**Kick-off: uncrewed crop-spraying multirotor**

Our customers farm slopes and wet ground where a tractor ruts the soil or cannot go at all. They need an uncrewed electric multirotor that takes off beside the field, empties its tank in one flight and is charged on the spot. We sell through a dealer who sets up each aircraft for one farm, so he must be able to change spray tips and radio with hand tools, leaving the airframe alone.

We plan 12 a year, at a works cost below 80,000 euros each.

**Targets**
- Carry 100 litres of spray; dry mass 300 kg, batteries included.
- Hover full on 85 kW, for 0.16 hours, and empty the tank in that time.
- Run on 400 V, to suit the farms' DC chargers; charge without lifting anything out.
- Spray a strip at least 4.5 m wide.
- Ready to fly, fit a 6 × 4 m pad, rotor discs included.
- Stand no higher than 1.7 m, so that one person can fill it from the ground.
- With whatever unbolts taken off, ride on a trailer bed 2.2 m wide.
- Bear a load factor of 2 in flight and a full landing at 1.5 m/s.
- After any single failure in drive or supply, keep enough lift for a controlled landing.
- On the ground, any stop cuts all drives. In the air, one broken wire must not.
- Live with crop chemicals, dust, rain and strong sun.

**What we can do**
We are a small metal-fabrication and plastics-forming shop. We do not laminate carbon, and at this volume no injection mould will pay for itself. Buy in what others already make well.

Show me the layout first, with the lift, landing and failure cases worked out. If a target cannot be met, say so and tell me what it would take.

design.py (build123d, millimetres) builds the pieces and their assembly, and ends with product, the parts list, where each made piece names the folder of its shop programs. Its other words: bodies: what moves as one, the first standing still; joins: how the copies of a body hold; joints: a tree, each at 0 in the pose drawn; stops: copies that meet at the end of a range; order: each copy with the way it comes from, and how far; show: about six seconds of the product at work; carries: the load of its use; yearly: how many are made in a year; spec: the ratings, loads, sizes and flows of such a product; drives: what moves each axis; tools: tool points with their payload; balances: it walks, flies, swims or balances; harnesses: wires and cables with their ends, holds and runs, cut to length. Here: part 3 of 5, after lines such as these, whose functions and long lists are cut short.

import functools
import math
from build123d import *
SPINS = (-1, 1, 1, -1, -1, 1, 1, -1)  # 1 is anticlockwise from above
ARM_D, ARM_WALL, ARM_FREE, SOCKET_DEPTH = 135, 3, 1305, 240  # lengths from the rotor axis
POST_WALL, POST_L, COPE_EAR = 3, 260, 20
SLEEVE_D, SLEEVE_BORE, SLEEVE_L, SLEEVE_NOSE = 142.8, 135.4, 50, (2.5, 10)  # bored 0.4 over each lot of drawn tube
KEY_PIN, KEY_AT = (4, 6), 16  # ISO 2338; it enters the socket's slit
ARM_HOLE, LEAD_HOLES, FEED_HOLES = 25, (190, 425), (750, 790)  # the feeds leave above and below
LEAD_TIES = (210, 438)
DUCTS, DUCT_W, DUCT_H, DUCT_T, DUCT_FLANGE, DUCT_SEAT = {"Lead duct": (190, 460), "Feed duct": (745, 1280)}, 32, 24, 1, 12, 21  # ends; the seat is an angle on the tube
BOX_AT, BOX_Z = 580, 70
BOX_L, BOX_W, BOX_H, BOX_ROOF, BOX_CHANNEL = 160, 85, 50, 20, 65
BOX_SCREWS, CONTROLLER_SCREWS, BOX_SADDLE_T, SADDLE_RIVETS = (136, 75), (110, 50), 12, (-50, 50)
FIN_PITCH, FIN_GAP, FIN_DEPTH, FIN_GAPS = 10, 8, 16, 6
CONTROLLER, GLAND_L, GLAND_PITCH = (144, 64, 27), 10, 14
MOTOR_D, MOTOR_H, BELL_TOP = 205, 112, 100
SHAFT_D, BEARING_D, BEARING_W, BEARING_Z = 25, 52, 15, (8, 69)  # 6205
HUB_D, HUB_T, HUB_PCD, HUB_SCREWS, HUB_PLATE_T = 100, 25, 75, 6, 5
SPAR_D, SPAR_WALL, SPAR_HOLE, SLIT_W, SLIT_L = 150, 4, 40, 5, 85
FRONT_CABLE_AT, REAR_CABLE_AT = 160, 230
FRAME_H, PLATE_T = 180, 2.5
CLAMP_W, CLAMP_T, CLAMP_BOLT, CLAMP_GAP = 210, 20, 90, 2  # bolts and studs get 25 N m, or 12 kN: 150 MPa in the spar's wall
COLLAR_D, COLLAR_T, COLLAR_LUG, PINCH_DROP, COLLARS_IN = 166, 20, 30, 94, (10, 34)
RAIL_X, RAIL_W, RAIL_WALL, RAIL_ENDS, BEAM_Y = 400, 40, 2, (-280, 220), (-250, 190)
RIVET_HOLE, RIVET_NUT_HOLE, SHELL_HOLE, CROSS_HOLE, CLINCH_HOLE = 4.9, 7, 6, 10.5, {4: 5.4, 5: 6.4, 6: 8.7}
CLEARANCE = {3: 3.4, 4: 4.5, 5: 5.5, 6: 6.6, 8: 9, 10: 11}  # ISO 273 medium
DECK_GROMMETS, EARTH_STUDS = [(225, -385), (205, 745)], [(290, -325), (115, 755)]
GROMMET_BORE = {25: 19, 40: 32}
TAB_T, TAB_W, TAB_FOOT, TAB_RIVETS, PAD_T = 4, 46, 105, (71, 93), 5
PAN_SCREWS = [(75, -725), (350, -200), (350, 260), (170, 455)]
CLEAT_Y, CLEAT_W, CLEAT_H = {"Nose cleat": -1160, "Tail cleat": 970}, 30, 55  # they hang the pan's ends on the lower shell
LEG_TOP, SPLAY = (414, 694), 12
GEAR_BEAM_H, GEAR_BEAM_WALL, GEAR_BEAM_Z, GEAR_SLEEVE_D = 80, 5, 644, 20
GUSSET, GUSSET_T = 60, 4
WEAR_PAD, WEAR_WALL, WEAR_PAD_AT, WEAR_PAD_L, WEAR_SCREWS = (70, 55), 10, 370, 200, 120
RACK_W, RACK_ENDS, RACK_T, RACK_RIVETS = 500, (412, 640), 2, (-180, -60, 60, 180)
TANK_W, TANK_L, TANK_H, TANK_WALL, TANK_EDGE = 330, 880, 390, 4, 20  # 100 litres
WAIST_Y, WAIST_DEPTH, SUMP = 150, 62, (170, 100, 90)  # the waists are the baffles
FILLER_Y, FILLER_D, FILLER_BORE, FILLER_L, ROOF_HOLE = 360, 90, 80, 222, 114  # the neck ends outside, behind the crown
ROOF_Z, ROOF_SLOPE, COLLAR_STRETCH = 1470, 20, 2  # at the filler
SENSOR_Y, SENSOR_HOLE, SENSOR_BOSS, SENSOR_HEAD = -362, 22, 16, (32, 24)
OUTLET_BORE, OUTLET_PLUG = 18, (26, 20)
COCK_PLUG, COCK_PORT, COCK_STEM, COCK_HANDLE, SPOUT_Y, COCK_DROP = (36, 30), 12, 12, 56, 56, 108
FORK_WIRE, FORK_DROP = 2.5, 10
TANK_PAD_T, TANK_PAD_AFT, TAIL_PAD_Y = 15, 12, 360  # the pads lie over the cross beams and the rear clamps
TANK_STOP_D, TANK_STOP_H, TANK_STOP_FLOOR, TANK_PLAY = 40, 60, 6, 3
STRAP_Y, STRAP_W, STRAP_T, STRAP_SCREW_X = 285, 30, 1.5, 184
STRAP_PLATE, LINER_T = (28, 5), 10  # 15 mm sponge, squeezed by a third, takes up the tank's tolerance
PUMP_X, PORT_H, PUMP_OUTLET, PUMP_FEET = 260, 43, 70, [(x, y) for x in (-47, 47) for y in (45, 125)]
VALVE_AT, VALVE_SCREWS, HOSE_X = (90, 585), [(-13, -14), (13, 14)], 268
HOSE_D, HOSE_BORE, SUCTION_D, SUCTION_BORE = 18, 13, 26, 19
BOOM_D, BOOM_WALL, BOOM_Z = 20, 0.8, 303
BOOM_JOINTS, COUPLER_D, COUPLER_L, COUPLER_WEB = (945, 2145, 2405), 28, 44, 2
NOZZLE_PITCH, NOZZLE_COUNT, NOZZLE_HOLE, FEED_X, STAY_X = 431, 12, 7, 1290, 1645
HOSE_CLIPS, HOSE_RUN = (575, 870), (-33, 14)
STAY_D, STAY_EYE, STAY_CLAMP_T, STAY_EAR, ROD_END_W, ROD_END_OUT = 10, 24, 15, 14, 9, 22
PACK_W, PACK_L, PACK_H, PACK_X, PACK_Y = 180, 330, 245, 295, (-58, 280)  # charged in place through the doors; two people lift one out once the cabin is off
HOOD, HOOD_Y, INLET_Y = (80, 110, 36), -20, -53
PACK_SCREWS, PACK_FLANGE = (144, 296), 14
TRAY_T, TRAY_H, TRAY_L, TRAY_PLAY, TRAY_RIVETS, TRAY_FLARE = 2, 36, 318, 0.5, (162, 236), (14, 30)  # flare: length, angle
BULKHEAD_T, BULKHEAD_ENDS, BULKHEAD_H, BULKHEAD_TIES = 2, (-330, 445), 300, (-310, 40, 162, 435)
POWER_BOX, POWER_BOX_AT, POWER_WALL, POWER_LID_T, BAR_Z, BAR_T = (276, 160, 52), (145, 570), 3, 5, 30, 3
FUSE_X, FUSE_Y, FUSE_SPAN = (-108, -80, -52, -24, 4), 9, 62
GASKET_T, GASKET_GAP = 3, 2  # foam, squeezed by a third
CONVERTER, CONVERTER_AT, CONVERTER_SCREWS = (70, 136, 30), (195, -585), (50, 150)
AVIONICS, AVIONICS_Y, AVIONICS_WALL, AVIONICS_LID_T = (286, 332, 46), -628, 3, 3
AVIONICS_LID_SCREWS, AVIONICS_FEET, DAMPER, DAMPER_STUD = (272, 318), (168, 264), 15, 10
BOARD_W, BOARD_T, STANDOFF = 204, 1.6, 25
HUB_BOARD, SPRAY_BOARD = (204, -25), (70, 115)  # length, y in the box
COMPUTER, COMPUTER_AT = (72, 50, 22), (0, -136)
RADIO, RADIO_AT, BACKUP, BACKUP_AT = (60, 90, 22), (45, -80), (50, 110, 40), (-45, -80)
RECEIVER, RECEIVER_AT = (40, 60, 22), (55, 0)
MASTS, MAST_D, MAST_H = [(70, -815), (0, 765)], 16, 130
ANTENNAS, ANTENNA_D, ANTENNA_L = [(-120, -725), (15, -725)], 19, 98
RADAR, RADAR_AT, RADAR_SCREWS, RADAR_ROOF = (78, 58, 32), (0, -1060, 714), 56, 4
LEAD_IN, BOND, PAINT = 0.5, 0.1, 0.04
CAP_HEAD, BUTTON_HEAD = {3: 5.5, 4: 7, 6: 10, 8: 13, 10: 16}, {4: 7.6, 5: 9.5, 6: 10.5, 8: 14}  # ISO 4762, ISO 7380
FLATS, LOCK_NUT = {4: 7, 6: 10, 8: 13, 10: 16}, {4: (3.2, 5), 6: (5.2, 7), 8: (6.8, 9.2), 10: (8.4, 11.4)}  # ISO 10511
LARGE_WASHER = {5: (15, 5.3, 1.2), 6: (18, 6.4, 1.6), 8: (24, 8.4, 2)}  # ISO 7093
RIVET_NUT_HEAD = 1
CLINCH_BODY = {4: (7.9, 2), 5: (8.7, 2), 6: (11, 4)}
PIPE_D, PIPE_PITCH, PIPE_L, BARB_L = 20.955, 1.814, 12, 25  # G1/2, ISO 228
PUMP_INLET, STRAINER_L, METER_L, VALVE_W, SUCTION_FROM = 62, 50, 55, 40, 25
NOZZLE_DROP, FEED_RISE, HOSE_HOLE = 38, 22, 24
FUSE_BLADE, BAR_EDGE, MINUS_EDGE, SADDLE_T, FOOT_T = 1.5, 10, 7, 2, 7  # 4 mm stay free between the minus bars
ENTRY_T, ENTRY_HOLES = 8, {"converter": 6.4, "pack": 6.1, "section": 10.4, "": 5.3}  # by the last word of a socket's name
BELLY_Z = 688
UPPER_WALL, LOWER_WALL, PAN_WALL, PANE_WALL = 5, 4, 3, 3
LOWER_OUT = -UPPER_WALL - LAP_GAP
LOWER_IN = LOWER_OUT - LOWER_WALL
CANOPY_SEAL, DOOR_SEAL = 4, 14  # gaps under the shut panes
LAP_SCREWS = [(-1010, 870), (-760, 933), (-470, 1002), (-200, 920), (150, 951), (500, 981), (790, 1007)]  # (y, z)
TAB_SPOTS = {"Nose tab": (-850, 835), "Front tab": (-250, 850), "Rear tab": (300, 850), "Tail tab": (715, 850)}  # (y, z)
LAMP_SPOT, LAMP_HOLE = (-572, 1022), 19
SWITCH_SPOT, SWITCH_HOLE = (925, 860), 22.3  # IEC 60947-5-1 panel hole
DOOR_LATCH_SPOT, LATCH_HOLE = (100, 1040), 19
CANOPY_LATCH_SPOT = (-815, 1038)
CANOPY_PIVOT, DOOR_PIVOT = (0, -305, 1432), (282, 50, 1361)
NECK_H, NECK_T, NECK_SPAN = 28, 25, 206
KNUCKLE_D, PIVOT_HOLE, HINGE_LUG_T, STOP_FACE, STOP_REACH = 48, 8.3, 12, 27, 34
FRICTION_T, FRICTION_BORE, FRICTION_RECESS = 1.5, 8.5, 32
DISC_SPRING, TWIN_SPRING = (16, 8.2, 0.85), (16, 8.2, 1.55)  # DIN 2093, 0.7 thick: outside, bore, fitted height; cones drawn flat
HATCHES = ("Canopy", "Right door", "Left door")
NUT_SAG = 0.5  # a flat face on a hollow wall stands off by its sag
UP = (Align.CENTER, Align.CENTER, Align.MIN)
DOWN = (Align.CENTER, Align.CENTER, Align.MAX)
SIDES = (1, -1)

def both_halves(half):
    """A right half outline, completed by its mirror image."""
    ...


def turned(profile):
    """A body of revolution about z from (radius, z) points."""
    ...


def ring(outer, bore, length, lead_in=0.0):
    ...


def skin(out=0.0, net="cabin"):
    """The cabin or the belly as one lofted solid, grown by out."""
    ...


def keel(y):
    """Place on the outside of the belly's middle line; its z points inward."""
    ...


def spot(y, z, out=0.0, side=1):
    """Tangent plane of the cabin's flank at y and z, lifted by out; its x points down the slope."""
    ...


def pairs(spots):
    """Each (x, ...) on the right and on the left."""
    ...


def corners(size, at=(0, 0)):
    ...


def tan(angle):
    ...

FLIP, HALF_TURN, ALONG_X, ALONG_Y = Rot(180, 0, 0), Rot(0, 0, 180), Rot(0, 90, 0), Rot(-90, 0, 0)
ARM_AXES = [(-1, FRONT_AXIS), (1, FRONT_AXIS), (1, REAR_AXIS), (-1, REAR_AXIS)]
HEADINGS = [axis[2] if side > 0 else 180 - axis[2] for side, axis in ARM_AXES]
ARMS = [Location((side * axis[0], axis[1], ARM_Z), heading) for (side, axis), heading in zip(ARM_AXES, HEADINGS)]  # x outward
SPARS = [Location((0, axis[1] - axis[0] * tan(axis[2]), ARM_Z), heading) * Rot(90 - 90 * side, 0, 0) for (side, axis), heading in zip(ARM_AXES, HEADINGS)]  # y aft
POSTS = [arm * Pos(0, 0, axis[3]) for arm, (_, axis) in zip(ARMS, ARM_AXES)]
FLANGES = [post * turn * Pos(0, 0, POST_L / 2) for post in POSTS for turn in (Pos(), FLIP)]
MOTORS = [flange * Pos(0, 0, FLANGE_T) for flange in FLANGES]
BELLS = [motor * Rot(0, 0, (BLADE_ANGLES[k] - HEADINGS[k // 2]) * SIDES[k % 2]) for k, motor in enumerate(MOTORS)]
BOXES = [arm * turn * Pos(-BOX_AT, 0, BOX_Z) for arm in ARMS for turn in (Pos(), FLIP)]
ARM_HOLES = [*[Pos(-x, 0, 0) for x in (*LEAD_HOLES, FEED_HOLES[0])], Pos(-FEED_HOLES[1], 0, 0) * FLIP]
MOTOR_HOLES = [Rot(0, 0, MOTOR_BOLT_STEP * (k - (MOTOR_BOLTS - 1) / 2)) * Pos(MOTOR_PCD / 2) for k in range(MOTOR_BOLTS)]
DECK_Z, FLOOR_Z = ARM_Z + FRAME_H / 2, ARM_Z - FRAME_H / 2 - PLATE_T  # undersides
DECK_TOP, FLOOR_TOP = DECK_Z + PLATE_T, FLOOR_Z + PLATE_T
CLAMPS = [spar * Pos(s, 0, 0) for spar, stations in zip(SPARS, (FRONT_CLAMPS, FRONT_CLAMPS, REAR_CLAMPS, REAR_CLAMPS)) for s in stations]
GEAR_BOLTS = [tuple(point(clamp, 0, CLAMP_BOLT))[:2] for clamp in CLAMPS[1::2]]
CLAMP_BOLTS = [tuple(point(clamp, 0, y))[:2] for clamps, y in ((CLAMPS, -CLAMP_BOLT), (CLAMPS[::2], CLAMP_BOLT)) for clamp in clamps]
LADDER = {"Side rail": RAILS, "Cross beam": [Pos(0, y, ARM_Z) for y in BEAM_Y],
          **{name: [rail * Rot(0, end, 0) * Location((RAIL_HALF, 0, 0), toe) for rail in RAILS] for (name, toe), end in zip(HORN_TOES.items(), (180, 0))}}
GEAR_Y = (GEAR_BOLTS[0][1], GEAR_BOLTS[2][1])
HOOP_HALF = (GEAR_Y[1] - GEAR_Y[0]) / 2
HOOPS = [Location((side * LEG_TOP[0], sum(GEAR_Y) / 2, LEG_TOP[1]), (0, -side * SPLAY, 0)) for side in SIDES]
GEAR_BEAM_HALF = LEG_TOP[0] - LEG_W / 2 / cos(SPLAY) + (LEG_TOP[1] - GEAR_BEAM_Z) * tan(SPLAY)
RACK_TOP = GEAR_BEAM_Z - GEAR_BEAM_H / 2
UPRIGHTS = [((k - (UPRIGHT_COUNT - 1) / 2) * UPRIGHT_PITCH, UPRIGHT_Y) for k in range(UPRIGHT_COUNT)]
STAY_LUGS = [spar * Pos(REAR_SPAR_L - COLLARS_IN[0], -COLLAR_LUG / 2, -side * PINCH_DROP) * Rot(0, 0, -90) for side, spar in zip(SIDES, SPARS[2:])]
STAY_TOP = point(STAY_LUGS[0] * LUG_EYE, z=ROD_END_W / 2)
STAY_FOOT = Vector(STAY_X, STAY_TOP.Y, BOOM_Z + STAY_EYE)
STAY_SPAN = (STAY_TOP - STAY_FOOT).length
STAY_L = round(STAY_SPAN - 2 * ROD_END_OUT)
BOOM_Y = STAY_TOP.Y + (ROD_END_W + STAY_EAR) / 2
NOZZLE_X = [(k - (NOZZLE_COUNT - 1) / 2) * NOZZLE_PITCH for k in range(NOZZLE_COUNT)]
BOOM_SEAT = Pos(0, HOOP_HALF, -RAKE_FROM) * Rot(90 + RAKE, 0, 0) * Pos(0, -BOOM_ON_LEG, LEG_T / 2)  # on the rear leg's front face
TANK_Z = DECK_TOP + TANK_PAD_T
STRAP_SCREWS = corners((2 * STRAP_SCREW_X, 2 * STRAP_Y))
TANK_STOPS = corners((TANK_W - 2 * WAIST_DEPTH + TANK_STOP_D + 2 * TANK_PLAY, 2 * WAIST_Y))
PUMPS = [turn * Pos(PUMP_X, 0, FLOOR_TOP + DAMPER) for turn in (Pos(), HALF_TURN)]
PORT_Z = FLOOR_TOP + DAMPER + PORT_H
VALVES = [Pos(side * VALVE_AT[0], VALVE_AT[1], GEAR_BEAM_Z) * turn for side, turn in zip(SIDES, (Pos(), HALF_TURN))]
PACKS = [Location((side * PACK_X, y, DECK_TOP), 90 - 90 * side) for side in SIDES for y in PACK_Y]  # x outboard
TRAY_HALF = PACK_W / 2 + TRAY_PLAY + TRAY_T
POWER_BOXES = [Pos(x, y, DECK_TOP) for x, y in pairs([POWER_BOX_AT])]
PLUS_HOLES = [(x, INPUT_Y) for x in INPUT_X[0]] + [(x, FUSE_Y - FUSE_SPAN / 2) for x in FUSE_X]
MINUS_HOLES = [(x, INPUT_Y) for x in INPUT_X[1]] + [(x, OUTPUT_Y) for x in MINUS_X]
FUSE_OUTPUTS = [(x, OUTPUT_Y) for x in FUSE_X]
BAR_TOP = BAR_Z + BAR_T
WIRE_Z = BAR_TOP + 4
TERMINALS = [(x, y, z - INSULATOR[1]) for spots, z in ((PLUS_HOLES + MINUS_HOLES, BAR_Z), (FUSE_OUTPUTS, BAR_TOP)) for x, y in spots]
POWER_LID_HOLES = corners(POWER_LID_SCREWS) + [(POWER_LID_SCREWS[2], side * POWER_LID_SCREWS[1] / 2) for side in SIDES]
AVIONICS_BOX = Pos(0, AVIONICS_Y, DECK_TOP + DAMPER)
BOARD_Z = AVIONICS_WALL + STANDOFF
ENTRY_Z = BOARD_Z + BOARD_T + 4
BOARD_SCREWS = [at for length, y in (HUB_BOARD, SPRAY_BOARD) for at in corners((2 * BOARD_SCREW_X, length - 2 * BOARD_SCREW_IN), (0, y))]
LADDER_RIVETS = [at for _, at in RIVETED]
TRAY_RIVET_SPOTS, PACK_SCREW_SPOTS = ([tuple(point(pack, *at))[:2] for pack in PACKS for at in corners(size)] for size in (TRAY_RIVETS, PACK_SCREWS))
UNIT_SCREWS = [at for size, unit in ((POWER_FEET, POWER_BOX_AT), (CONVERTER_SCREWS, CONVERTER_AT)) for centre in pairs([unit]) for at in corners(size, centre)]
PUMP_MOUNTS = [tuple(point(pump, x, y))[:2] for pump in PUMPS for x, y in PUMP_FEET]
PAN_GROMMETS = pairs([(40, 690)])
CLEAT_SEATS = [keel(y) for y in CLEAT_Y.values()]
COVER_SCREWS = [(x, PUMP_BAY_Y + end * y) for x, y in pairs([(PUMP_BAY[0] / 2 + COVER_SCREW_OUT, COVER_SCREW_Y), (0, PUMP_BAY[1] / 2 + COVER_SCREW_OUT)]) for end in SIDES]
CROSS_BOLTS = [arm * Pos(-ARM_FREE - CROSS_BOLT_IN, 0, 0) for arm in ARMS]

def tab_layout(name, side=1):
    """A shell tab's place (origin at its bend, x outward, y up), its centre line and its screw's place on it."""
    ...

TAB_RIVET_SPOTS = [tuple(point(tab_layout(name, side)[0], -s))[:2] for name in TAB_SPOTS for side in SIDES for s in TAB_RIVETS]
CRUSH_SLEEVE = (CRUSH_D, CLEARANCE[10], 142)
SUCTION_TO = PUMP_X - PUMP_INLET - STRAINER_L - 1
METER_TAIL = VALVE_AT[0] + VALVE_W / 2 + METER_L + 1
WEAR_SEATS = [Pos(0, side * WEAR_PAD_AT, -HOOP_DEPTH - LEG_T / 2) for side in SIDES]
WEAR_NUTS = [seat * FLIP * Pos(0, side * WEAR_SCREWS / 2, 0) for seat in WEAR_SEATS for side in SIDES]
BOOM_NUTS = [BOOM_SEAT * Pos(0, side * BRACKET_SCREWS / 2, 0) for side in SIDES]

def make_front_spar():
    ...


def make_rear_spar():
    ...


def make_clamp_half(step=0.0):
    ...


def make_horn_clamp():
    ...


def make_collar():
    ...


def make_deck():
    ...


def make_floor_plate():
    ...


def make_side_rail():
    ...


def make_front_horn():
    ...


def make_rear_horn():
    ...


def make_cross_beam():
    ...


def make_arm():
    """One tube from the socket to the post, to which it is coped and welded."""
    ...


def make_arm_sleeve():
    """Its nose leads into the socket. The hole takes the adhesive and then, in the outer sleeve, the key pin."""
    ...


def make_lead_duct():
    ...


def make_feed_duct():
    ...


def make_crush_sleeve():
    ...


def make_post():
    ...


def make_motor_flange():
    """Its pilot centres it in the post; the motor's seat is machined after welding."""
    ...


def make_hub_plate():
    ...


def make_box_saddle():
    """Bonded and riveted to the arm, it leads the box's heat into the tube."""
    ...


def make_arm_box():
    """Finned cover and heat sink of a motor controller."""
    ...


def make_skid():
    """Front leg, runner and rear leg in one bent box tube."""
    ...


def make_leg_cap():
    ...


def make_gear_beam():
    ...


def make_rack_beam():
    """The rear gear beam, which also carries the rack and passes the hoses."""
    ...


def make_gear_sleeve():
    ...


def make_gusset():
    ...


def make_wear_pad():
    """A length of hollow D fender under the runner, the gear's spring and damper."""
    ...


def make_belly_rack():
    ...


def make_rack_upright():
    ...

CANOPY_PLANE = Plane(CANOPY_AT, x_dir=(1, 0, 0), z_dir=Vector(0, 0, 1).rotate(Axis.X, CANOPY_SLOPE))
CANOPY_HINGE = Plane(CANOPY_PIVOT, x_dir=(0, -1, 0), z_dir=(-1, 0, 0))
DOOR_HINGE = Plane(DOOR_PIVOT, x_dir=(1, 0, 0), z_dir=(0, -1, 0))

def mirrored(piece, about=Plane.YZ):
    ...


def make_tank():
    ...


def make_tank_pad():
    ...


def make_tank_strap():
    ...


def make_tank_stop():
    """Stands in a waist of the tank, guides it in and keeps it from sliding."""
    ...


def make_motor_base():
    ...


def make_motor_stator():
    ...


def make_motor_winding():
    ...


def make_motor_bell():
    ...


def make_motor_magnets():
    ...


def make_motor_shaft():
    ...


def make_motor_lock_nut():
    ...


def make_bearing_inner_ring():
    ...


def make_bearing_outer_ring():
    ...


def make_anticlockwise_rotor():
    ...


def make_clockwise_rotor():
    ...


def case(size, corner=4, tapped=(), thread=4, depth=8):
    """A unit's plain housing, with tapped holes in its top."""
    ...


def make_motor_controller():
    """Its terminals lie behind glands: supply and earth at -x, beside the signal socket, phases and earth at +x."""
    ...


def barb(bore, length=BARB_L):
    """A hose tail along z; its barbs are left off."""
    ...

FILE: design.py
def make_pump():
    """z = 0 is its foot plate; the liquid enters at -x and leaves downward at +x."""
    with BuildPart() as pump:
        with Locations((0, 85, 0)):
            Box(110, 100, 3, align=UP)
            Box(40, 70, 12, align=UP)
        with Locations((0, 0, PORT_H)):
            with Locations(ALONG_Y * Pos(0, 0, -30)):
                add(case((84, 80, 60), 14))
                Cylinder(36, 180, align=UP)
            with Locations(ALONG_X * Pos(0, 0, -PUMP_INLET)):
                Cylinder(15, PUMP_INLET, align=UP)
            with Locations((PUMP_OUTLET / 2 + 6, 0, 0)):
                Box(PUMP_OUTLET + 12, 24, 26)
            with Locations(Pos(PUMP_OUTLET, 0, -13) * FLIP):
                add(barb(HOSE_BORE))
            with Locations(ALONG_X * Pos(0, 0, -PUMP_INLET)):
                Cylinder(PIPE_D / 2, PIPE_L + 2, align=UP, mode=Mode.SUBTRACT)
                Cylinder(6, PUMP_INLET + PUMP_OUTLET + 6, align=UP, mode=Mode.SUBTRACT)
            with Locations((PUMP_OUTLET, 0, 0)):
                Cylinder(4.5, 50, align=DOWN, mode=Mode.SUBTRACT)
        with Locations(*PUMP_FEET):
            Hole(CLEARANCE[4] / 2)
    return pump.part


def line_unit(d, length, hose_bore):
    """A barrel with a G1/2 nipple below z = 0 and a hose tail above."""
    with BuildPart() as unit:
        Cylinder(d / 2, length, align=UP)
        chamfer(unit.edges().filter_by(GeomType.CIRCLE), 4)
        Cylinder(PIPE_D / 2, PIPE_L, align=DOWN)
        with Locations((0, 0, length)):
            add(barb(hose_bore))
        Hole(hose_bore / 2 - 2)
    return unit.part


def make_strainer():
    return line_unit(48, STRAINER_L, SUCTION_BORE)


def make_flow_meter():
    return line_unit(38, METER_L, HOSE_BORE)


def make_section_valve():
    """Angle valve: inlet at +x, outlet downward, coil at -x."""
    with BuildPart() as valve:
        with Locations((0, 0, -GEAR_BEAM_H / 2)):
            Box(VALVE_W, VALVE_W, GEAR_BEAM_H / 2 + 20, align=UP)
            with Locations(FLIP):
                add(barb(HOSE_BORE, BARB_L + 3))
            with Locations(*VALVE_SCREWS):
                Cylinder(4 / 2, 9, align=UP, mode=Mode.SUBTRACT)
        with Locations(ALONG_X):
            Cylinder(16, 58, align=DOWN)
            with Locations((0, 0, VALVE_W / 2)):
                Cylinder(PIPE_D / 2, PIPE_L + 1, align=DOWN, mode=Mode.SUBTRACT)
                Cylinder(5.5, 26, align=DOWN, mode=Mode.SUBTRACT)
        Cylinder(4.5, 70, align=DOWN, mode=Mode.SUBTRACT)
    return valve.part


def make_sump_tee():
    """Body of the tank's cock: a tail to each strainer, and a drain spout that ends below the belly."""
    rise, (plug, height) = TANK_Z - SUMP[2] - PORT_Z - 5, COCK_PLUG
    with BuildPart() as tee:
        Cylinder(plug / 2 + 5, height + 8)
        Cylinder(17, rise, align=UP)
        with Locations(ALONG_Y):
            Cylinder(COCK_PORT / 2 + 3, SPOUT_Y, align=UP)
        with Locations(Pos(0, SPOUT_Y, COCK_PORT) * FLIP):
            add(barb(SUCTION_BORE, COCK_PORT + COCK_DROP))
        with Locations((0, 0, rise)):
            CounterSinkHole(OUTLET_PLUG[0] / 2, OUTLET_PLUG[0] / 2 + 1, OUTLET_PLUG[1] + 1)
        with Locations(ALONG_X, HALF_TURN * ALONG_X):
            add(barb(SUCTION_BORE, SUCTION_FROM + BARB_L))
        with Locations(ALONG_X):
            Hole(COCK_PORT / 2)
        with Locations(ALONG_Y):
            Cylinder(COCK_PORT / 2, SPOUT_Y, align=UP, mode=Mode.SUBTRACT)
        with Locations((0, SPOUT_Y, COCK_PORT / 2 + 1)):
            Cylinder(SUCTION_BORE / 2 - 2.5, 2 * COCK_DROP, align=DOWN, mode=Mode.SUBTRACT)
        Cylinder(plug / 2 + 0.05, height + 0.1, mode=Mode.SUBTRACT)
        Cylinder(COCK_STEM / 2 + 0.05, height, align=DOWN, mode=Mode.SUBTRACT)
        Cylinder(OUTLET_BORE / 2, 2 * rise, align=UP, mode=Mode.SUBTRACT)
        with Locations(*[Pos(side * OUTLET_PLUG[0] / 2, 0, rise + 5 - FORK_DROP) * ALONG_Y for side in SIDES]):
            Hole(FORK_WIRE / 2 + 0.1)
    return tee.part


def make_cock_plug():
    """Its handle lies along its cross port, outside the pump cover."""
    with BuildPart() as plug:
        Cylinder(COCK_PLUG[0] / 2, COCK_PLUG[1])
        Cylinder(COCK_STEM / 2, COCK_DROP - 6, align=DOWN)
        with BuildSketch(Plane.XY.offset(-COCK_DROP)):
            SlotOverall(COCK_HANDLE, COCK_STEM + 2)
        extrude(amount=14)
        with Locations(ALONG_X):
            Hole(COCK_PORT / 2)
        Cylinder(OUTLET_BORE / 2, COCK_PLUG[1], align=UP, mode=Mode.SUBTRACT)
    return plug.part


def make_sensor_boss():
    return turned([(PIPE_D / 2, 0), (28, 0), (28, 5), (16, 5), (16, SENSOR_BOSS), (PIPE_D / 2, SENSOR_BOSS)])


def make_level_sensor():
    (d, height), reach = SENSOR_HEAD, TANK_H
    return turned([(0, -reach), (4, -reach), (4, -PIPE_L), (PIPE_D / 2, -PIPE_L), (PIPE_D / 2, 0), (d / 2, 0), (d / 2, height, 2), (0, height)])


def make_tank_outlet():
    d, length = OUTLET_PLUG
    top, bottom, root_r = FORK_WIRE / 2 - FORK_DROP, -FORK_WIRE / 2 - FORK_DROP, (d - FORK_WIRE) / 2
    groove = [(d / 2, top), (root_r, top), (root_r, bottom), (d / 2, bottom)]
    return turned([(OUTLET_BORE / 2, 0), (30, 0), (30, -5), (d / 2, -5), *groove, (d / 2, -4 - length), (d / 2 - 1, -5 - length), (OUTLET_BORE / 2, -5 - length)])


def make_outlet_fork():
    """Its legs pass through the tee and spring into the outlet's groove."""
    half = OUTLET_PLUG[0] / 2
    with BuildPart() as fork:
        with BuildLine() as path:
            FilletPolyline(*both_halves([(half, 20), (half, -30)]), radius=8)
        with BuildSketch(Plane((half, 20, 0), z_dir=(0, 1, 0))):
            Circle(FORK_WIRE / 2)
        sweep(path=path.line)
    return fork.part

def make_strap_liner():
    with BuildPart() as liner:
        Box(TANK_W - 2 * TANK_EDGE, STRAP_W, LINER_T, align=UP)
    return liner.part


def make_filler_neck():
    r = FILLER_D / 2
    return turned([(FILLER_BORE / 2, 0), (r + 12, 0), (r + 12, 5), (r, 5), (r, FILLER_L), (FILLER_BORE / 2, FILLER_L)])


def make_filler_collar():
    """Bonded on the roof, it hugs the neck, so that a spill runs off outside."""
    with BuildPart() as collar:
        with Locations((0, FILLER_Y, TANK_Z + TANK_H)):
            add(ring(FILLER_D + 50, FILLER_D - COLLAR_STRETCH, FILLER_L))
        add(skin(2), mode=Mode.INTERSECT)
        add(skin(), mode=Mode.SUBTRACT)
    return collar.part


def make_filler_cap():
    r = FILLER_D / 2
    with BuildPart() as cap:
        add(turned([(1, 0), (r, 0), (r, -18), (r + 6, -18), (r + 6, 4), (10, 4), (10, 10), (1, 10)]))
        with PolarLocations(r + 9, 12):
            Cylinder(5, 50, mode=Mode.SUBTRACT)
    return cap.part


def make_nozzle_body():
    """Clamps round the boom; the anti-drip valve sits on top."""
    with BuildPart() as body:
        Cylinder(14, 22, rotation=(0, 90, 0))
        add(turned([(0, 28), (5, 28), (5, 0), (8, 0), (8, -NOZZLE_DROP), (0, -NOZZLE_DROP)]))
        with Locations(Pos(0, 0, 33) * ALONG_Y):
            Cylinder(13, 20)
        with Locations(ALONG_X):
            Hole(BOOM_D / 2)
        Cylinder(3, NOZZLE_DROP, align=DOWN, mode=Mode.SUBTRACT)
    return body.part


def make_nozzle_cap():
    with BuildPart() as cap:
        add(turned([(8, 10), (11, 10), (11, -8), (6, -12), (4, -22), (0.6, -22), (0.6, -19), (3, -16), (3, 0), (8, 0)]))
        with PolarLocations(12, 2):
            Box(6, 4, 12)
        with Locations((0, 0, -22)):
            Box(12, 1.5, 4, mode=Mode.SUBTRACT)  # flat-fan slot
    return cap.part


def make_feed_saddle():
    with BuildPart() as saddle:
        Cylinder(14, 26, rotation=(0, 90, 0))
        Cylinder(10, FEED_RISE, align=UP)
        add(barb(HOSE_BORE, FEED_RISE + BARB_L))
        with Locations(ALONG_X):
            Hole(BOOM_D / 2)
        Cylinder(4.5, 60, align=UP, mode=Mode.SUBTRACT)
    return saddle.part


def hose(route):
    """A delivery hose along (x, y, z, bend radius) corners."""
    points = [Vector(p[:3]) for p in route]
    with BuildPart() as tube:
        with BuildLine() as path:
            start = points[0]
            for before, corner, after, (*_, radius) in zip(points, points[1:], points[2:], route[1:]):
                back, on = (before - corner).normalized(), (after - corner).normalized()
                half = back.get_angle(on) / 2
                Line(start, corner + back * (radius / tan(half)))
                start = corner + on * (radius / tan(half))
                TangentArc(corner + back * (radius / tan(half)), start, tangent=-back)
            Line(start, points[-1])
        with BuildSketch(Plane(points[0], z_dir=points[1] - points[0])):
            Circle(HOSE_D / 2)
            Circle(HOSE_BORE / 2, mode=Mode.SUBTRACT)
        sweep(path=path.wire())
    return tube.part


def make_suction_hose():
    return ring(SUCTION_D, SUCTION_BORE, SUCTION_TO - SUCTION_FROM)


@functools.cache
def make_right_pump_hose():
    x, z = PUMP_X + PUMP_OUTLET, GEAR_BEAM_Z
    return hose([(x, 0, PORT_Z - 14), (x, 0, z, 45), (x, 150, z, 200), (HOSE_X, 340, z, 200), (HOSE_X, VALVE_AT[1], z, 45), (METER_TAIL, VALVE_AT[1], z)])


def make_left_pump_hose():
    return mirrored(make_right_pump_hose())


@functools.cache
def make_right_feed_hose():
    (x, y), run_y, run_z = VALVE_AT, BOOM_Y + HOSE_RUN[0], BOOM_Z + HOSE_RUN[1]
    return hose([(x, y, RACK_TOP - 4), (x, y, 551, 45), (266, run_y, 400, 150), (425, run_y, run_z, 200), (985, run_y, run_z, 200),
                 (FEED_X - 95, BOOM_Y, 430, 80), (FEED_X, BOOM_Y, 400, 45), (FEED_X, BOOM_Y, BOOM_Z + FEED_RISE + 1)])


def make_left_feed_hose():
    return mirrored(make_right_feed_hose())


def ear_clip(d):
    with BuildPart() as clip:
        add(ring(d + 1.6, d, 7))
        with Locations((0, d / 2 + 1.6, 0)):
            Box(6, 3, 7, align=UP)
    return clip.part


# ---- Standard parts
def cap_screw(d, length):
    with BuildPart() as screw:
        add(turned([(0, -length), (d / 2 - 0.5, -length), (d / 2, 0.5 - length), (d / 2, 0), (CAP_HEAD[d] / 2, 0), (CAP_HEAD[d] / 2, 0.9 * d), (CAP_HEAD[d] / 2 - 0.1 * d, d), (0, d)]))
        with BuildSketch(Plane.XY.offset(d)):
            RegularPolygon(0.4 * d, 6, major_radius=False)
        extrude(amount=-0.55 * d, mode=Mode.SUBTRACT)
    return screw.part


def button_screw(d, length):
    with BuildPart() as screw:
        add(turned([(0, -length), (d / 2 - 0.5, -length), (d / 2, 0.5 - length), (d / 2, 0), (BUTTON_HEAD[d] / 2, 0), (BUTTON_HEAD[d] / 2, 0.1 * d), (0.7 * d, 0.38 * d), (0.42 * d, 0.55 * d), (0, 0.55 * d)]))
        with BuildSketch(Plane.XY.offset(0.55 * d)):
            RegularPolygon(0.31 * d, 6, major_radius=False)
        extrude(amount=-0.35 * d, mode=Mode.SUBTRACT)
    return screw.part


def hexagon(flats, height, bore=0.0):
    with BuildPart() as prism:
        with BuildSketch():
            RegularPolygon(flats / 2, 6, major_radius=False)
        extrude(amount=height)
        if bore:
            Hole(bore / 2)
    return prism.part


def threaded_rod(d, length):
    return turned([(0, -length), (d / 2 - 0.6, -length), (d / 2, 0.6 - length), (d / 2, 0), (0, 0)])


def hex_bolt(d, length):
    with BuildPart() as bolt:
        add(hexagon(FLATS[d], 0.64 * d))
        Cylinder(d / 2, length, align=DOWN)
    return bolt.part


def dowel(d, length):
    with BuildPart() as pin:
        Cylinder(d / 2, length, align=UP)
        chamfer(pin.edges().filter_by(GeomType.CIRCLE), 0.1 * d)
    return pin.part


def lock_nut(d):
    metal, whole = LOCK_NUT[d]
    with BuildPart() as nut:
        add([hexagon(FLATS[d], metal, d), ring(0.92 * FLATS[d], d, whole)])
    return nut.part


def clinch_nut(d):
    body, height = CLINCH_BODY[d]
    return turned([(d / 2, -0.9), (CLINCH_HOLE[d] / 2, -0.9), (CLINCH_HOLE[d] / 2, 0), (body / 2, 0), (body / 2, height), (d / 2, height)])


def heat_insert(d, length):
    return turned([(d / 2, 0), (d / 2 + 0.5, 0), (d / 2 + 0.5, -length), (d / 2, -length)])


def rivet_nut():
    return turned([(2.8, RIVET_NUT_HEAD), (5, RIVET_NUT_HEAD), (5, 0), (3.5, 0), (3.5, -14.5), (2.5, -14.5), (2.5, -9), (2.8, -9)])


def blind_rivet(grip):
    return turned([(0, 2), (2.5, 1.8), (4.75, 0.7), (4.75, 0), (2.4, 0), (2.4, -grip), (3.5, -grip), (3.5, -grip - 2), (2.4, -grip - 5), (0, -grip - 5)])


def make_saddle_washer():
    with BuildPart() as washer:
        with Locations((0, 0, -2)):
            add(ring(24, 10.5, SADDLE_T + 2))
        with Locations(Pos(0, 0, -SPAR_D / 2) * ALONG_X):
            Cylinder(SPAR_D / 2, 30, mode=Mode.SUBTRACT)
    return washer.part


def make_rod_end():
    with BuildPart() as eye:
        Cylinder(10, 7, rotation=(90, 0, 0))
        Cylinder(4.5, ROD_END_W, rotation=(90, 0, 0))
        Cylinder(6 / 2, 36, align=UP)
        with Locations(ALONG_Y):
            Hole(6.05 / 2)
    return eye.part


def make_damper():
    return turned([(0, -DAMPER_STUD), (2, -DAMPER_STUD), (2, 0), (DAMPER / 2, 0), (DAMPER / 2, DAMPER), (2, DAMPER), (2, DAMPER + DAMPER_STUD), (0, DAMPER + DAMPER_STUD)])


def make_board_standoff():
    with BuildPart() as standoff:
        add(hexagon(5.5, STANDOFF))
        Cylinder(3 / 2, 5, align=DOWN)
        with Locations((0, 0, STANDOFF)):
            Hole(3 / 2, 8)
    return standoff.part


def flat_grommet(hole, panel):
    r, bore = hole / 2, GROMMET_BORE[hole] / 2
    return turned([(bore, -3), (r - 0.5, -3), (r + 1.2, 0), (r, 0), (r, panel), (r + 4, panel), (r + 4, panel + 2), (bore, panel + 2)])


def tube_grommet(hole, tube, wall):
    """A grommet as it sits in the wall of a tube along x."""
    with BuildPart() as grommet:
        Cylinder(hole / 2 + 4, tube, align=UP)
        with Locations(ALONG_X * Pos(0, 0, -hole)):
            add(ring(tube, tube - 2 * wall, 2 * hole), mode=Mode.SUBTRACT)
        Cylinder(hole / 2, tube, align=UP)
        with Locations(ALONG_X * Pos(0, 0, -hole)):
            add(ring(tube + 4, tube - 2 * wall - 4, 2 * hole), mode=Mode.INTERSECT)
        Cylinder(GROMMET_BORE[hole] / 2, tube, align=UP, mode=Mode.SUBTRACT)
    return grommet.part


def make_tie_mount():
    with BuildPart() as mount:
        Box(28, 14, 7, align=UP)
        with Locations((0, 0, 3.5)):
            Box(6, 14, 2.5, mode=Mode.SUBTRACT)
    return mount.part


# ---- Where the copies go
def level(spots, z, turn=Pos()):
    return [Pos(x, y, z) * turn for x, y in spots]


def on(places, *offsets):
    return [place * offset for place in places for offset in offsets]


def lift(z, turn=Pos()):
    return Pos(0, 0, z) * turn


def on_skin(spots, out, turn=Pos()):
    return [spot(*at, out, side).location * turn for at in spots for side in SIDES]


def on_boom(stations, turn=Pos()):
    return [Pos(x, BOOM_Y, BOOM_Z) * turn for x in stations]


def mirrored_x(stations):
    return [side * x for side in SIDES for x in stations]


HERE = [Pos()]
UPRIGHT_YZ, STANDING = Plane.YZ.location, Rot(90, 0, 0)
ROTORS = [bell * lift(MOTOR_H + HUB_T / 2, Rot(180 * (k % 2), 0, 0)) for k, bell in enumerate(BELLS)]
COLLARS = on(ARMS, *[Pos(-ARM_FREE - s, 0, 0) for s in COLLARS_IN])
PINCHES = [collar * Pos(0, 0, -PINCH_DROP) * Rot(90 * ARM_AXES[k // 2][0] * SIDES[k // 4], 0, 0) for k, collar in enumerate(COLLARS)]  # z forward on the front arms, aft on the rear ones
UPRIGHT_CLAMP = UPRIGHT_YZ * lift(-CLAMP_T / 2)
SLEEVES = [arm * Pos(-ARM_FREE - s, 0, 0) * Rot(90 - 90 * side, 0, 0) * ALONG_X for arm, (side, _) in zip(ARMS, ARM_AXES) for s in (SLEEVE_L, SOCKET_DEPTH)]  # y aft
GUSSETS = [Pos(0, y, RACK_TOP) * turn * Pos(GEAR_BEAM_HALF + GEAR_BEAM_H / 2 * tan(SPLAY), GUSSET_T / 2, 0) * STANDING for y in GEAR_Y for turn in (Pos(), HALF_TURN)]
BOOM_HALVES = [Pos(0, BOOM_Y, BOOM_Z) * turn for turn in (Pos(), HALF_TURN)]
STAY_ENDS = [[Vector(side * p.X, p.Y, p.Z) for p in (STAY_FOOT, STAY_TOP)] for side in SIDES]
ROD_ENDS = [Plane(a, x_dir=Vector(0, 1, 0).cross(b - a), z_dir=b - a).location for foot, top in STAY_ENDS for a, b in ((foot, top), (top, foot))]
STAY_PINS = [Pos(end) * STANDING for ends in STAY_ENDS for end in ends]  # z forward
TANK = Pos(0, 0, TANK_Z)
HOSE_ENDS = [place for side, pump, valve in zip(SIDES, PUMPS, VALVES) for place in (
    pump * Pos(PUMP_OUTLET, 0, PORT_H - 28), Pos(side * (METER_TAIL + 6), VALVE_AT[1], GEAR_BEAM_Z) * Rot(0, side * 90, 0),
    valve * lift(-GEAR_BEAM_H / 2 - 18), Pos(side * FEED_X, BOOM_Y, BOOM_Z + FEED_RISE + 7))]
PIVOTS = [hinge.location * turn * lift(NECK_SPAN / 2) for hinge in (CANOPY_HINGE, DOOR_HINGE, Plane((-DOOR_PIVOT[0], *DOOR_PIVOT[1:]), x_dir=(1, 0, 0), z_dir=(0, 1, 0))) for turn in (Pos(), FLIP)]
SPRING_SEAT, LUG_OUTSIDE = -NECK_T / 2 - LARGE_WASHER[8][2], NECK_T / 2 + FRICTION_T + HINGE_LUG_T
LATCH_SEATS = on_skin([DOOR_LATCH_SPOT], DOOR_SEAL + PANE_WALL) + on_skin([CANOPY_LATCH_SPOT], CANOPY_SEAL + PANE_WALL)
COVER_Z = BELLY_Z - RIVET_NUT_HEAD - PAN_WALL
AVIONICS_LID = AVIONICS_BOX * lift(AVIONICS[2] + GASKET_GAP)
LID_TOP = AVIONICS_LID * lift(AVIONICS_LID_T)
POWER_LID_Z = POWER_BOX[2] + GASKET_GAP
EYE_PINCHES = [Pos((hoop * BOOM_SEAT).position.X, BOOM_Y, BOOM_Z - STAY_EYE) * STANDING for hoop in HOOPS]
DAMPERS = level(PUMP_MOUNTS, FLOOR_TOP) + level(corners(AVIONICS_FEET, (0, AVIONICS_Y)), DECK_TOP)

PLACES = {
    "Floor plate": [lift(FLOOR_Z)],
    "Deck": [lift(DECK_Z)],
    **LADDER,
    "Floor rivet": level(LADDER_RIVETS, FLOOR_Z, FLIP),
    "Deck rivet": level(LADDER_RIVETS, DECK_TOP),
    "Front spar": SPARS[:2],
    "Rear spar": SPARS[2:],
    "Spar grommet": [spar * Pos(s, 0, 0) * ALONG_Y for spar, s in zip(SPARS, (FRONT_CABLE_AT, FRONT_CABLE_AT, REAR_CABLE_AT, REAR_CABLE_AT))],
    "Deck grommet": level(pairs(DECK_GROMMETS), DECK_Z),
    "Earth nut": level(pairs(EARTH_STUDS), DECK_Z, FLIP),
    "Earth screw": level(pairs(EARTH_STUDS), DECK_TOP),
    "Clamp half": [Location(clamp.position, heading) * turn * UPRIGHT_CLAMP for turn in (FLIP, Pos()) for clamp, heading in zip(CLAMPS[::2], HEADINGS)],
    "Horn clamp": [clamp * Rot(0, 0, 180 * (k // 2)) * Rot(0, turn, 0) * UPRIGHT_CLAMP for k, clamp in enumerate(CLAMPS[1::2]) for turn in (0, 180)],
    "Clamp bolt": level(CLAMP_BOLTS, DECK_TOP),
    "Clamp nut": level(CLAMP_BOLTS, FLOOR_Z, FLIP),
    "Collar": on(COLLARS, FLIP * UPRIGHT_YZ * lift(-COLLAR_T / 2)),
    "Collar screw": on(PINCHES, lift(COLLAR_LUG / 2)),
    "Collar nut": on(PINCHES[:4] + PINCHES[5::2], lift(-COLLAR_LUG / 2, FLIP)),
    "Arm": ARMS,
    "Arm sleeve": SLEEVES,
    "Key pin": on(SLEEVES[::2], Pos(0, SLEEVE_BORE / 2, KEY_AT) * ALONG_Y),
    "Crush sleeve": on(CROSS_BOLTS, lift(-CRUSH_SLEEVE[2] / 2)),
    "Saddle washer": on(CROSS_BOLTS, lift(SPAR_D / 2), FLIP * lift(SPAR_D / 2)),
    "Cross bolt": on(CROSS_BOLTS, FLIP * lift(SPAR_D / 2 + SADDLE_T)),
    "Cross nut": on(CROSS_BOLTS, lift(SPAR_D / 2 + SADDLE_T)),
    "Post": on(POSTS, lift(-POST_L / 2)),
    "Motor flange": FLANGES,
    "Arm grommet": on(ARMS, *ARM_HOLES),
    "Tie mount": on(ARMS, *[FLIP * Pos(-x, 0, ARM_D / 2) for x in LEAD_TIES]),
    **{name: on(ARMS, FLIP * UPRIGHT_YZ * lift(-sum(ends) / 2)) for name, ends in DUCTS.items()},
    "Box saddle": BOXES,
    "Saddle rivet": on(BOXES, *[Pos(x, 0, 0) for x in SADDLE_RIVETS]),
    "Arm box": BOXES,
    "Box screw": on(BOXES, *level(corners(BOX_SCREWS), BOX_H)),
    "Motor controller": on(BOXES, lift(BOX_H - BOX_ROOF - CONTROLLER[2])),
    "Controller screw": on(BOXES, *level(corners(CONTROLLER_SCREWS), BOX_H - FIN_DEPTH)),
    "Motor base": MOTORS,
    "Motor stator": MOTORS,
    "Motor winding": MOTORS,
    "Bearing outer ring": on(MOTORS, *map(lift, BEARING_Z)),
    "Bearing inner ring": on(BELLS, *map(lift, BEARING_Z)),
    "Motor bell": BELLS,
    "Motor magnets": BELLS,
    "Motor shaft": BELLS,
    "Motor lock nut": on(BELLS, lift(BEARING_Z[0] - 7)),
    "Motor bolt": on(FLANGES, *on(MOTOR_HOLES, FLIP)),
    "Clockwise rotor": [place for place, spin in zip(ROTORS, SPINS) if spin < 0],
    "Anticlockwise rotor": [place for place, spin in zip(ROTORS, SPINS) if spin > 0],
    "Hub plate": on(BELLS, lift(MOTOR_H + HUB_T)),
    "Hub screw": on(BELLS, *on(PolarLocations(HUB_PCD / 2, HUB_SCREWS), lift(MOTOR_H + HUB_T + HUB_PLATE_T))),
    "Skid": HOOPS,
    "Leg cap": on(HOOPS, *[Pos(0, side * HOOP_HALF, 0) for side in SIDES]),
    "Gear beam": [Pos(0, GEAR_Y[0], GEAR_BEAM_Z)],
    "Rack beam": [Pos(0, GEAR_Y[1], GEAR_BEAM_Z)],
    "Gusset": GUSSETS,
    "Gear sleeve": level(GEAR_BOLTS, RACK_TOP),
    "Gear stud": level(GEAR_BOLTS, DECK_TOP + 16),
    "Gear nut": level(GEAR_BOLTS, DECK_TOP) + level(GEAR_BOLTS, RACK_TOP, FLIP),
    "Skid rivet nut": on(HOOPS, *WEAR_NUTS, *BOOM_NUTS),
    "Wear pad": on(HOOPS, *WEAR_SEATS),
    "Pad washer": on(on(HOOPS, *WEAR_NUTS), lift(WEAR_WALL)),
    "Pad screw": on(on(HOOPS, *WEAR_NUTS), lift(WEAR_WALL + LARGE_WASHER[5][2])),
    "Belly rack": [lift(RACK_TOP - RACK_T)],
    "Rack upright": level(UPRIGHTS, RACK_TOP),
    "Upright screw": level(UPRIGHTS, FLOOR_TOP) + level(UPRIGHTS, RACK_TOP - RACK_T, FLIP),
    "Rack rivet": level([(x, GEAR_Y[1]) for x in RACK_RIVETS], RACK_TOP - RACK_T, FLIP),
    "Tank": [TANK],
    "Tank pad": level([*[(0, y + TANK_PAD_AFT) for y in BEAM_Y], (0, TAIL_PAD_Y)], DECK_TOP),
    "Tank stop": level(TANK_STOPS, DECK_TOP),
    "Stop washer": level(TANK_STOPS, DECK_TOP + TANK_STOP_FLOOR),
    "Stop screw": level(TANK_STOPS, DECK_TOP + TANK_STOP_FLOOR + LARGE_WASHER[6][2]),
    "Stop nut": level(TANK_STOPS, DECK_Z, FLIP),
    "Strap liner": level([(0, side * STRAP_Y) for side in SIDES], TANK_Z + TANK_H),
    "Tank strap": level([(0, side * STRAP_Y) for side in SIDES], DECK_TOP, STANDING),
    "Strap plate": level(STRAP_SCREWS, DECK_TOP + STRAP_T),
    "Strap screw": level(STRAP_SCREWS, DECK_TOP + STRAP_T + STRAP_PLATE[1]),
    "Strap nut": level(STRAP_SCREWS, DECK_Z, FLIP),
    "Filler neck": [TANK * Pos(0, FILLER_Y, TANK_H)],
    "Filler cap": [TANK * Pos(0, FILLER_Y, TANK_H + FILLER_L)],
    "Filler collar": HERE,
    "Sensor boss": [TANK * Pos(0, SENSOR_Y, TANK_H)],
    "Level sensor": [TANK * Pos(0, SENSOR_Y, TANK_H + SENSOR_BOSS)],
    "Tank outlet": [TANK * lift(-SUMP[2])],
    "Sump tee": [lift(PORT_Z)],
    "Cock plug": [lift(PORT_Z)],
    "Outlet fork": [TANK * lift(-SUMP[2] - FORK_DROP)],
    "Suction hose": [turn * Pos(SUCTION_FROM, 0, PORT_Z) * ALONG_X for turn in (Pos(), HALF_TURN)],
    "Suction clip": [turn * Pos(x, 0, PORT_Z) * ALONG_X for turn in (Pos(), HALF_TURN) for x in (SUCTION_FROM + 7, SUCTION_TO - 14)],
    "Strainer": on(PUMPS, Pos(-PUMP_INLET, 0, PORT_H) * HALF_TURN * ALONG_X),
    "Pump": PUMPS,
    "Damper": DAMPERS,
    "Lower damper nut": on(DAMPERS, lift(-PLATE_T, FLIP)),
    "Upper damper nut": on(DAMPERS, lift(DAMPER + AVIONICS_WALL)),
    "Right pump hose": HERE,
    "Left pump hose": HERE,
    "Flow meter": on(VALVES, Pos(VALVE_W / 2, 0, 0) * ALONG_X),
    "Section valve": VALVES,
    "Valve screw": on(VALVES, *level(VALVE_SCREWS, -GEAR_BEAM_H / 2 - RACK_T, FLIP)),
    "Right feed hose": HERE,
    "Left feed hose": HERE,
    "Hose clip": HOSE_ENDS,
    "Boom centre": BOOM_HALVES[:1],
    "Boom middle": BOOM_HALVES,
    "Boom tip": BOOM_HALVES,
    "Boom coupler": on(BOOM_HALVES, *[Pos(x - COUPLER_WEB / 2, 0, 0) * ALONG_X for x in BOOM_JOINTS[:2]]),
    "Boom plug": on(BOOM_HALVES, Pos(BOOM_JOINTS[2], 0, 0) * HALF_TURN * ALONG_X),
    "Right boom bracket": [HOOPS[0] * BOOM_SEAT],
    "Left boom bracket": [HOOPS[1] * BOOM_SEAT],
    "Bracket screw": on(on(HOOPS, *BOOM_NUTS), lift(FOOT_T)),
    "Eye screw": on(EYE_PINCHES, lift(STAY_EAR / 2)),
    "Eye nut": on(EYE_PINCHES, lift(-STAY_EAR / 2, FLIP)),
    "Hose carrier": on_boom(mirrored_x(HOSE_CLIPS), UPRIGHT_YZ),
    "Feed saddle": on_boom(mirrored_x([FEED_X])),
    "Nozzle body": on_boom(NOZZLE_X),
    "Nozzle cap": on_boom(NOZZLE_X, lift(-NOZZLE_DROP)),
    "Stay clamp": on_boom(mirrored_x([STAY_X]), UPRIGHT_YZ * lift(-STAY_CLAMP_T / 2)),
    "Stay lug": STAY_LUGS,
    "Stay": on(ROD_ENDS[::2], lift((STAY_SPAN - STAY_L) / 2)),
    "Rod end": ROD_ENDS,
    "Jam nut": on(ROD_ENDS, lift((STAY_SPAN - STAY_L) / 2, FLIP)),
    "Stay foot screw": on(STAY_PINS[::2], lift(ROD_END_W / 2)),
    "Stay top screw": on(STAY_PINS[1::2], lift(ROD_END_W / 2)),
    "Stay nut": on(STAY_PINS[::2], lift(-ROD_END_W / 2 - STAY_EAR, FLIP)),
    "Battery tray": on(PACKS, STANDING),
    "Tray rivet": level(TRAY_RIVET_SPOTS, DECK_TOP + TRAY_T),
    "Bulkhead": [Pos(side * (PACK_X - TRAY_HALF - BULKHEAD_T / 2) - BULKHEAD_T / 2, 0, DECK_TOP) * UPRIGHT_YZ for side in SIDES],
    "Battery pack": [Pos(pack.position) * lift(TRAY_T) for pack in PACKS],
    "Service plug": on(PACKS, lift(TRAY_T + PACK_H + HOOD[2])),
    "Pack screw": level(PACK_SCREW_SPOTS, DECK_TOP + TRAY_T + PACK_FLANGE),
    "Pack nut": level(PACK_SCREW_SPOTS, DECK_Z, FLIP),
    "Power box": POWER_BOXES,
    "Inlet seal": on(POWER_BOXES, Pos(0, -POWER_BOX[1] / 2, WIRE_Z) * STANDING),
    "Outlet seal": on(POWER_BOXES, Pos(0, POWER_BOX[1] / 2, WIRE_Z) * ALONG_Y),
    "Terminal insert": on(POWER_BOXES, *map(Pos, TERMINALS)),
    "Terminal insulator": on(POWER_BOXES, *map(Pos, TERMINALS)),
    "Lid insert": on(POWER_BOXES, *level(POWER_LID_HOLES, POWER_BOX[2])),
    "Plus bar": on(POWER_BOXES, lift(BAR_Z)),
    "Short plus bar": on(POWER_BOXES, lift(BAR_Z)),
    "Minus bar": on(POWER_BOXES, lift(BAR_Z)),
    "Narrow minus bar": on(POWER_BOXES, lift(BAR_Z)),
    "Motor fuse": on(POWER_BOXES, *level([(x, FUSE_Y) for x in FUSE_X[:2] + FUSE_X[3:]], BAR_TOP)),
    "Converter fuse": on(POWER_BOXES, Pos(FUSE_X[2], FUSE_Y, BAR_TOP)),
    "Terminal screw": on(POWER_BOXES, *level(PLUS_HOLES[:2] + MINUS_HOLES, BAR_TOP), *level(PLUS_HOLES[2:] + FUSE_OUTPUTS, BAR_TOP + FUSE_BLADE)),
    "Power gasket": on(POWER_BOXES, lift(POWER_BOX[2])),
    "Power lid": on(POWER_BOXES, lift(POWER_LID_Z)),
    "Power lid screw": on(POWER_BOXES, *level(POWER_LID_HOLES, POWER_LID_Z + POWER_LID_T)),
    "Converter": level(pairs([CONVERTER_AT]), DECK_TOP),
    "Unit screw": level(UNIT_SCREWS, DECK_TOP + POWER_WALL),
    "Unit nut": level(UNIT_SCREWS, DECK_Z, FLIP),
    "Avionics box": [AVIONICS_BOX],
    "Board standoff": on([AVIONICS_BOX], *level(BOARD_SCREWS, AVIONICS_WALL)),
    "Hub board": [AVIONICS_BOX * Pos(0, HUB_BOARD[1], BOARD_Z)],
    "Spray board": [AVIONICS_BOX * Pos(0, SPRAY_BOARD[1], BOARD_Z)],
    "Board screw": on([AVIONICS_BOX], *level(BOARD_SCREWS, BOARD_Z + BOARD_T)),
    "Flight computer": [AVIONICS_BOX * Pos(*COMPUTER_AT, AVIONICS_WALL)],
    **{f"{hand} entry seal": on([AVIONICS_BOX * Pos(side * (AVIONICS[0] - AVIONICS_WALL) / 2, 0, ENTRY_Z) * UPRIGHT_YZ], FLIP * lift(-ENTRY_T / 2), lift(-ENTRY_T / 2)) for hand, side in zip(("Right", "Left"), SIDES)},
    "Avionics gasket": [AVIONICS_BOX * lift(AVIONICS[2])],
    "Avionics lid": [AVIONICS_LID],
    "Avionics lid screw": on([LID_TOP], *level(corners(AVIONICS_LID_SCREWS), 0)),
    "Radio": [LID_TOP * Pos(*RADIO_AT)],
    "Stop receiver": [LID_TOP * Pos(*RECEIVER_AT)],
    "Backup battery": [LID_TOP * Pos(*BACKUP_AT)],
    "Antenna mast": level(MASTS, DECK_TOP),
    "Mast screw": level(MASTS, DECK_Z, FLIP),
    "Satellite antenna": level(MASTS, DECK_TOP + MAST_H),
    "Stub antenna": level(ANTENNAS, FLOOR_Z),
    "Antenna nut": level(ANTENNAS, FLOOR_TOP),
    "Belly pan": HERE,
    "Pan spacer": level(pairs(PAN_SCREWS), BELLY_Z + PAN_WALL),
    "Pan screw": level(pairs(PAN_SCREWS), BELLY_Z, FLIP),
    "Pan nut": level(pairs(PAN_SCREWS), FLOOR_TOP),
    "Pan grommet": [keel(y) * Pos(x, 0, 0) for x, y in PAN_GROMMETS],
    "Cover rivet nut": level(COVER_SCREWS, BELLY_Z, FLIP),
    "Pump cover": [lift(COVER_Z)],
    "Cover screw": level(COVER_SCREWS, COVER_Z, FLIP),
    "Radar mount": HERE,
    "Radar": [Pos(RADAR_AT)],

    "Radar screw": on([Pos(RADAR_AT)], *level(pairs([(RADAR_SCREWS / 2, 0)]), RADAR[2] + RADAR_ROOF)),
    **{name: [tab_layout(name, side)[0] for side in SIDES] for name in TAB_SPOTS},
    "Tab rivet": level(TAB_RIVET_SPOTS, DECK_TOP),
    "Tab nut": on_skin(TAB_SPOTS.values(), LOWER_IN - PAD_T - TAB_T, FLIP),
    "Tab pad": on_skin(TAB_SPOTS.values(), LOWER_IN - PAD_T),
    "Tab screw": on_skin(TAB_SPOTS.values(), LOWER_OUT),
    "Lower shell": HERE,
    "Shell rivet nut": on_skin(LAP_SCREWS, LOWER_OUT),
    **{name: HERE for name in CLEAT_Y},
    "Cleat insert": on(CLEAT_SEATS, lift(PAN_WALL + BOND, FLIP)),
    "Cleat screw": on(CLEAT_SEATS, FLIP),
    "Stop button": on_skin([SWITCH_SPOT], LOWER_OUT)[:1],
    "Key switch": on_skin([SWITCH_SPOT], LOWER_OUT)[1:],
    "Switch nut": on_skin([SWITCH_SPOT], LOWER_IN - NUT_SAG, FLIP),
    "Upper shell": HERE,
    "Shell screw": on_skin(LAP_SCREWS, PAINT),
    "Position lamp": on_skin([LAMP_SPOT], 0),
    "Canopy": [CANOPY_PLANE.location],
    "Right door": HERE,
    "Left door": HERE,
    **{f"{hatch} {name}": HERE for hatch in HATCHES for name in ("seal", "yoke", "bracket")},
    "Friction washer": on(PIVOTS, lift(NECK_T / 2)),
    "Pivot washer": on(PIVOTS, lift(-NECK_T / 2, FLIP), lift(LUG_OUTSIDE)),
    "Twin spring": on(PIVOTS[:2], lift(SPRING_SEAT, FLIP)),
    "Pivot spring": on(PIVOTS[2:], lift(SPRING_SEAT, FLIP)),
    "Pivot screw": on(PIVOTS[:2], lift(SPRING_SEAT - TWIN_SPRING[2], FLIP)) + on(PIVOTS[2:], lift(SPRING_SEAT - DISC_SPRING[2], FLIP)),
    "Pivot nut": on(PIVOTS, lift(LUG_OUTSIDE + LARGE_WASHER[8][2])),
    "Latch housing": LATCH_SEATS,
    "Latch spindle": LATCH_SEATS,
    "Latch tongue": LATCH_SEATS[:2],
    "Cranked tongue": LATCH_SEATS[2:],
    "Latch nut": on(LATCH_SEATS[:2], lift(-PANE_WALL - NUT_SAG / 2, FLIP)) + on(LATCH_SEATS[2:], lift(-PANE_WALL - NUT_SAG, FLIP)),
}


def placed(name, piece):
    return [place * piece for place in PLACES[name]]


if __name__ == "__main__":
    assembly = Compound(children=[
        *placed("Floor plate", make_floor_plate()),  # Floor plate
        *placed("Deck", make_deck()),  # Deck
        *placed("Side rail", make_side_rail()),  # Side rail
        *placed("Front horn", make_front_horn()),  # Front horn
        *placed("Rear horn", make_rear_horn()),  # Rear horn
        *placed("Cross beam", make_cross_beam()),  # Cross beam
        *placed("Floor rivet", blind_rivet(PLATE_T + RAIL_WALL)),  # Floor rivet
        *placed("Deck rivet", blind_rivet(PLATE_T + RAIL_WALL)),  # Deck rivet
        *placed("Front spar", make_front_spar()),  # Front spar
        *placed("Rear spar", make_rear_spar()),  # Rear spar
        *placed("Spar grommet", tube_grommet(SPAR_HOLE, SPAR_D, SPAR_WALL)),  # Spar grommet
        *placed("Deck grommet", flat_grommet(SPAR_HOLE, PLATE_T)),  # Deck grommet
        *placed("Earth nut", clinch_nut(5)),  # Earth nut
        *placed("Earth screw", button_screw(5, 8)),  # Earth screw
        *placed("Clamp half", make_clamp_half()),  # Clamp half
        *placed("Horn clamp", make_horn_clamp()),  # Horn clamp
        *placed("Clamp bolt", hex_bolt(10, 200)),  # Clamp bolt
        *placed("Clamp nut", lock_nut(10)),  # Clamp nut
        *placed("Collar", make_collar()),  # Collar
        *placed("Collar screw", cap_screw(8, 45)),  # Collar screw
        *placed("Collar nut", lock_nut(8)),  # Collar nut
        *placed("Arm", make_arm()),  # Arm
        *placed("Arm sleeve", make_arm_sleeve()),  # Arm sleeve
        *placed("Key pin", dowel(*KEY_PIN)),  # Key pin
        *placed("Crush sleeve", make_crush_sleeve()),  # Crush sleeve
        *placed("Saddle washer", make_saddle_washer()),  # Saddle washer
        *placed("Cross bolt", cap_screw(10, 170)),  # Cross bolt
        *placed("Cross nut", lock_nut(10)),  # Cross nut
        *placed("Post", make_post()),  # Post
        *placed("Motor flange", make_motor_flange()),  # Motor flange
        *placed("Arm grommet", tube_grommet(ARM_HOLE, ARM_D, ARM_WALL)),  # Arm grommet
        *placed("Tie mount", make_tie_mount()),  # Tie mount
        *placed("Lead duct", make_lead_duct()),  # Lead duct
        *placed("Feed duct", make_feed_duct()),  # Feed duct
        *placed("Box saddle", make_box_saddle()),  # Box saddle
        *placed("Saddle rivet", blind_rivet(BOX_Z - ARM_D / 2 + ARM_WALL + BOND)),  # Saddle rivet
        *placed("Arm box", make_arm_box()),  # Arm box
        *placed("Box screw", cap_screw(4, 60)),  # Box screw
        *placed("Motor controller", make_motor_controller()),  # Motor controller
        *placed("Controller screw", cap_screw(4, 10)),  # Controller screw
        *placed("Motor base", make_motor_base()),  # Motor base
        *placed("Motor stator", make_motor_stator()),  # Motor stator
        *placed("Motor winding", make_motor_winding()),  # Motor winding
        *placed("Bearing outer ring", make_bearing_outer_ring()),  # Bearing outer ring
        *placed("Bearing inner ring", make_bearing_inner_ring()),  # Bearing inner ring
        *placed("Motor bell", make_motor_bell()),  # Motor bell
        *placed("Motor magnets", make_motor_magnets()),  # Motor magnets
        *placed("Motor shaft", make_motor_shaft()),  # Motor shaft
        *placed("Motor lock nut", make_motor_lock_nut()),  # Motor lock nut
        *placed("Motor bolt", cap_screw(8, 20)),  # Motor bolt
        *placed("Clockwise rotor", make_clockwise_rotor()),  # Clockwise rotor
        *placed("Anticlockwise rotor", make_anticlockwise_rotor()),  # Anticlockwise rotor
        *placed("Hub plate", make_hub_plate()),  # Hub plate
        *placed("Hub screw", cap_screw(8, 45)),  # Hub screw
        *placed("Skid", make_skid()),  # Skid
        *placed("Leg cap", make_leg_cap()),  # Leg cap
        *placed("Gear beam", make_gear_beam()),  # Gear beam
        *placed("Rack beam", make_rack_beam()),  # Rack beam
        *placed("Gusset", make_gusset()),  # Gusset
        *placed("Gear sleeve", make_gear_sleeve()),  # Gear sleeve
        *placed("Gear stud", threaded_rod(10, 320)),  # Gear stud
        *placed("Gear nut", lock_nut(10)),  # Gear nut
        *placed("Skid rivet nut", rivet_nut()),  # Skid rivet nut
        *placed("Wear pad", make_wear_pad()),  # Wear pad
        *placed("Pad washer", ring(*LARGE_WASHER[5])),  # Pad washer
        *placed("Pad screw", button_screw(5, 30)),  # Pad screw
        *placed("Belly rack", make_belly_rack()),  # Belly rack
        *placed("Rack upright", make_rack_upright()),  # Rack upright
        *placed("Upright screw", button_screw(6, 16)),  # Upright screw
        *placed("Rack rivet", blind_rivet(RACK_T + GEAR_BEAM_WALL)),  # Rack rivet
        *placed("Tank", make_tank()),  # Tank
        *placed("Tank pad", make_tank_pad()),  # Tank pad
        *placed("Tank stop", make_tank_stop()),  # Tank stop
        *placed("Stop washer", ring(*LARGE_WASHER[6])),  # Stop washer
        *placed("Stop screw", cap_screw(6, 16)),  # Stop screw
        *placed("Stop nut", clinch_nut(6)),  # Stop nut
        *placed("Strap liner", make_strap_liner()),  # Strap liner
        *placed("Tank strap", make_tank_strap()),  # Tank strap
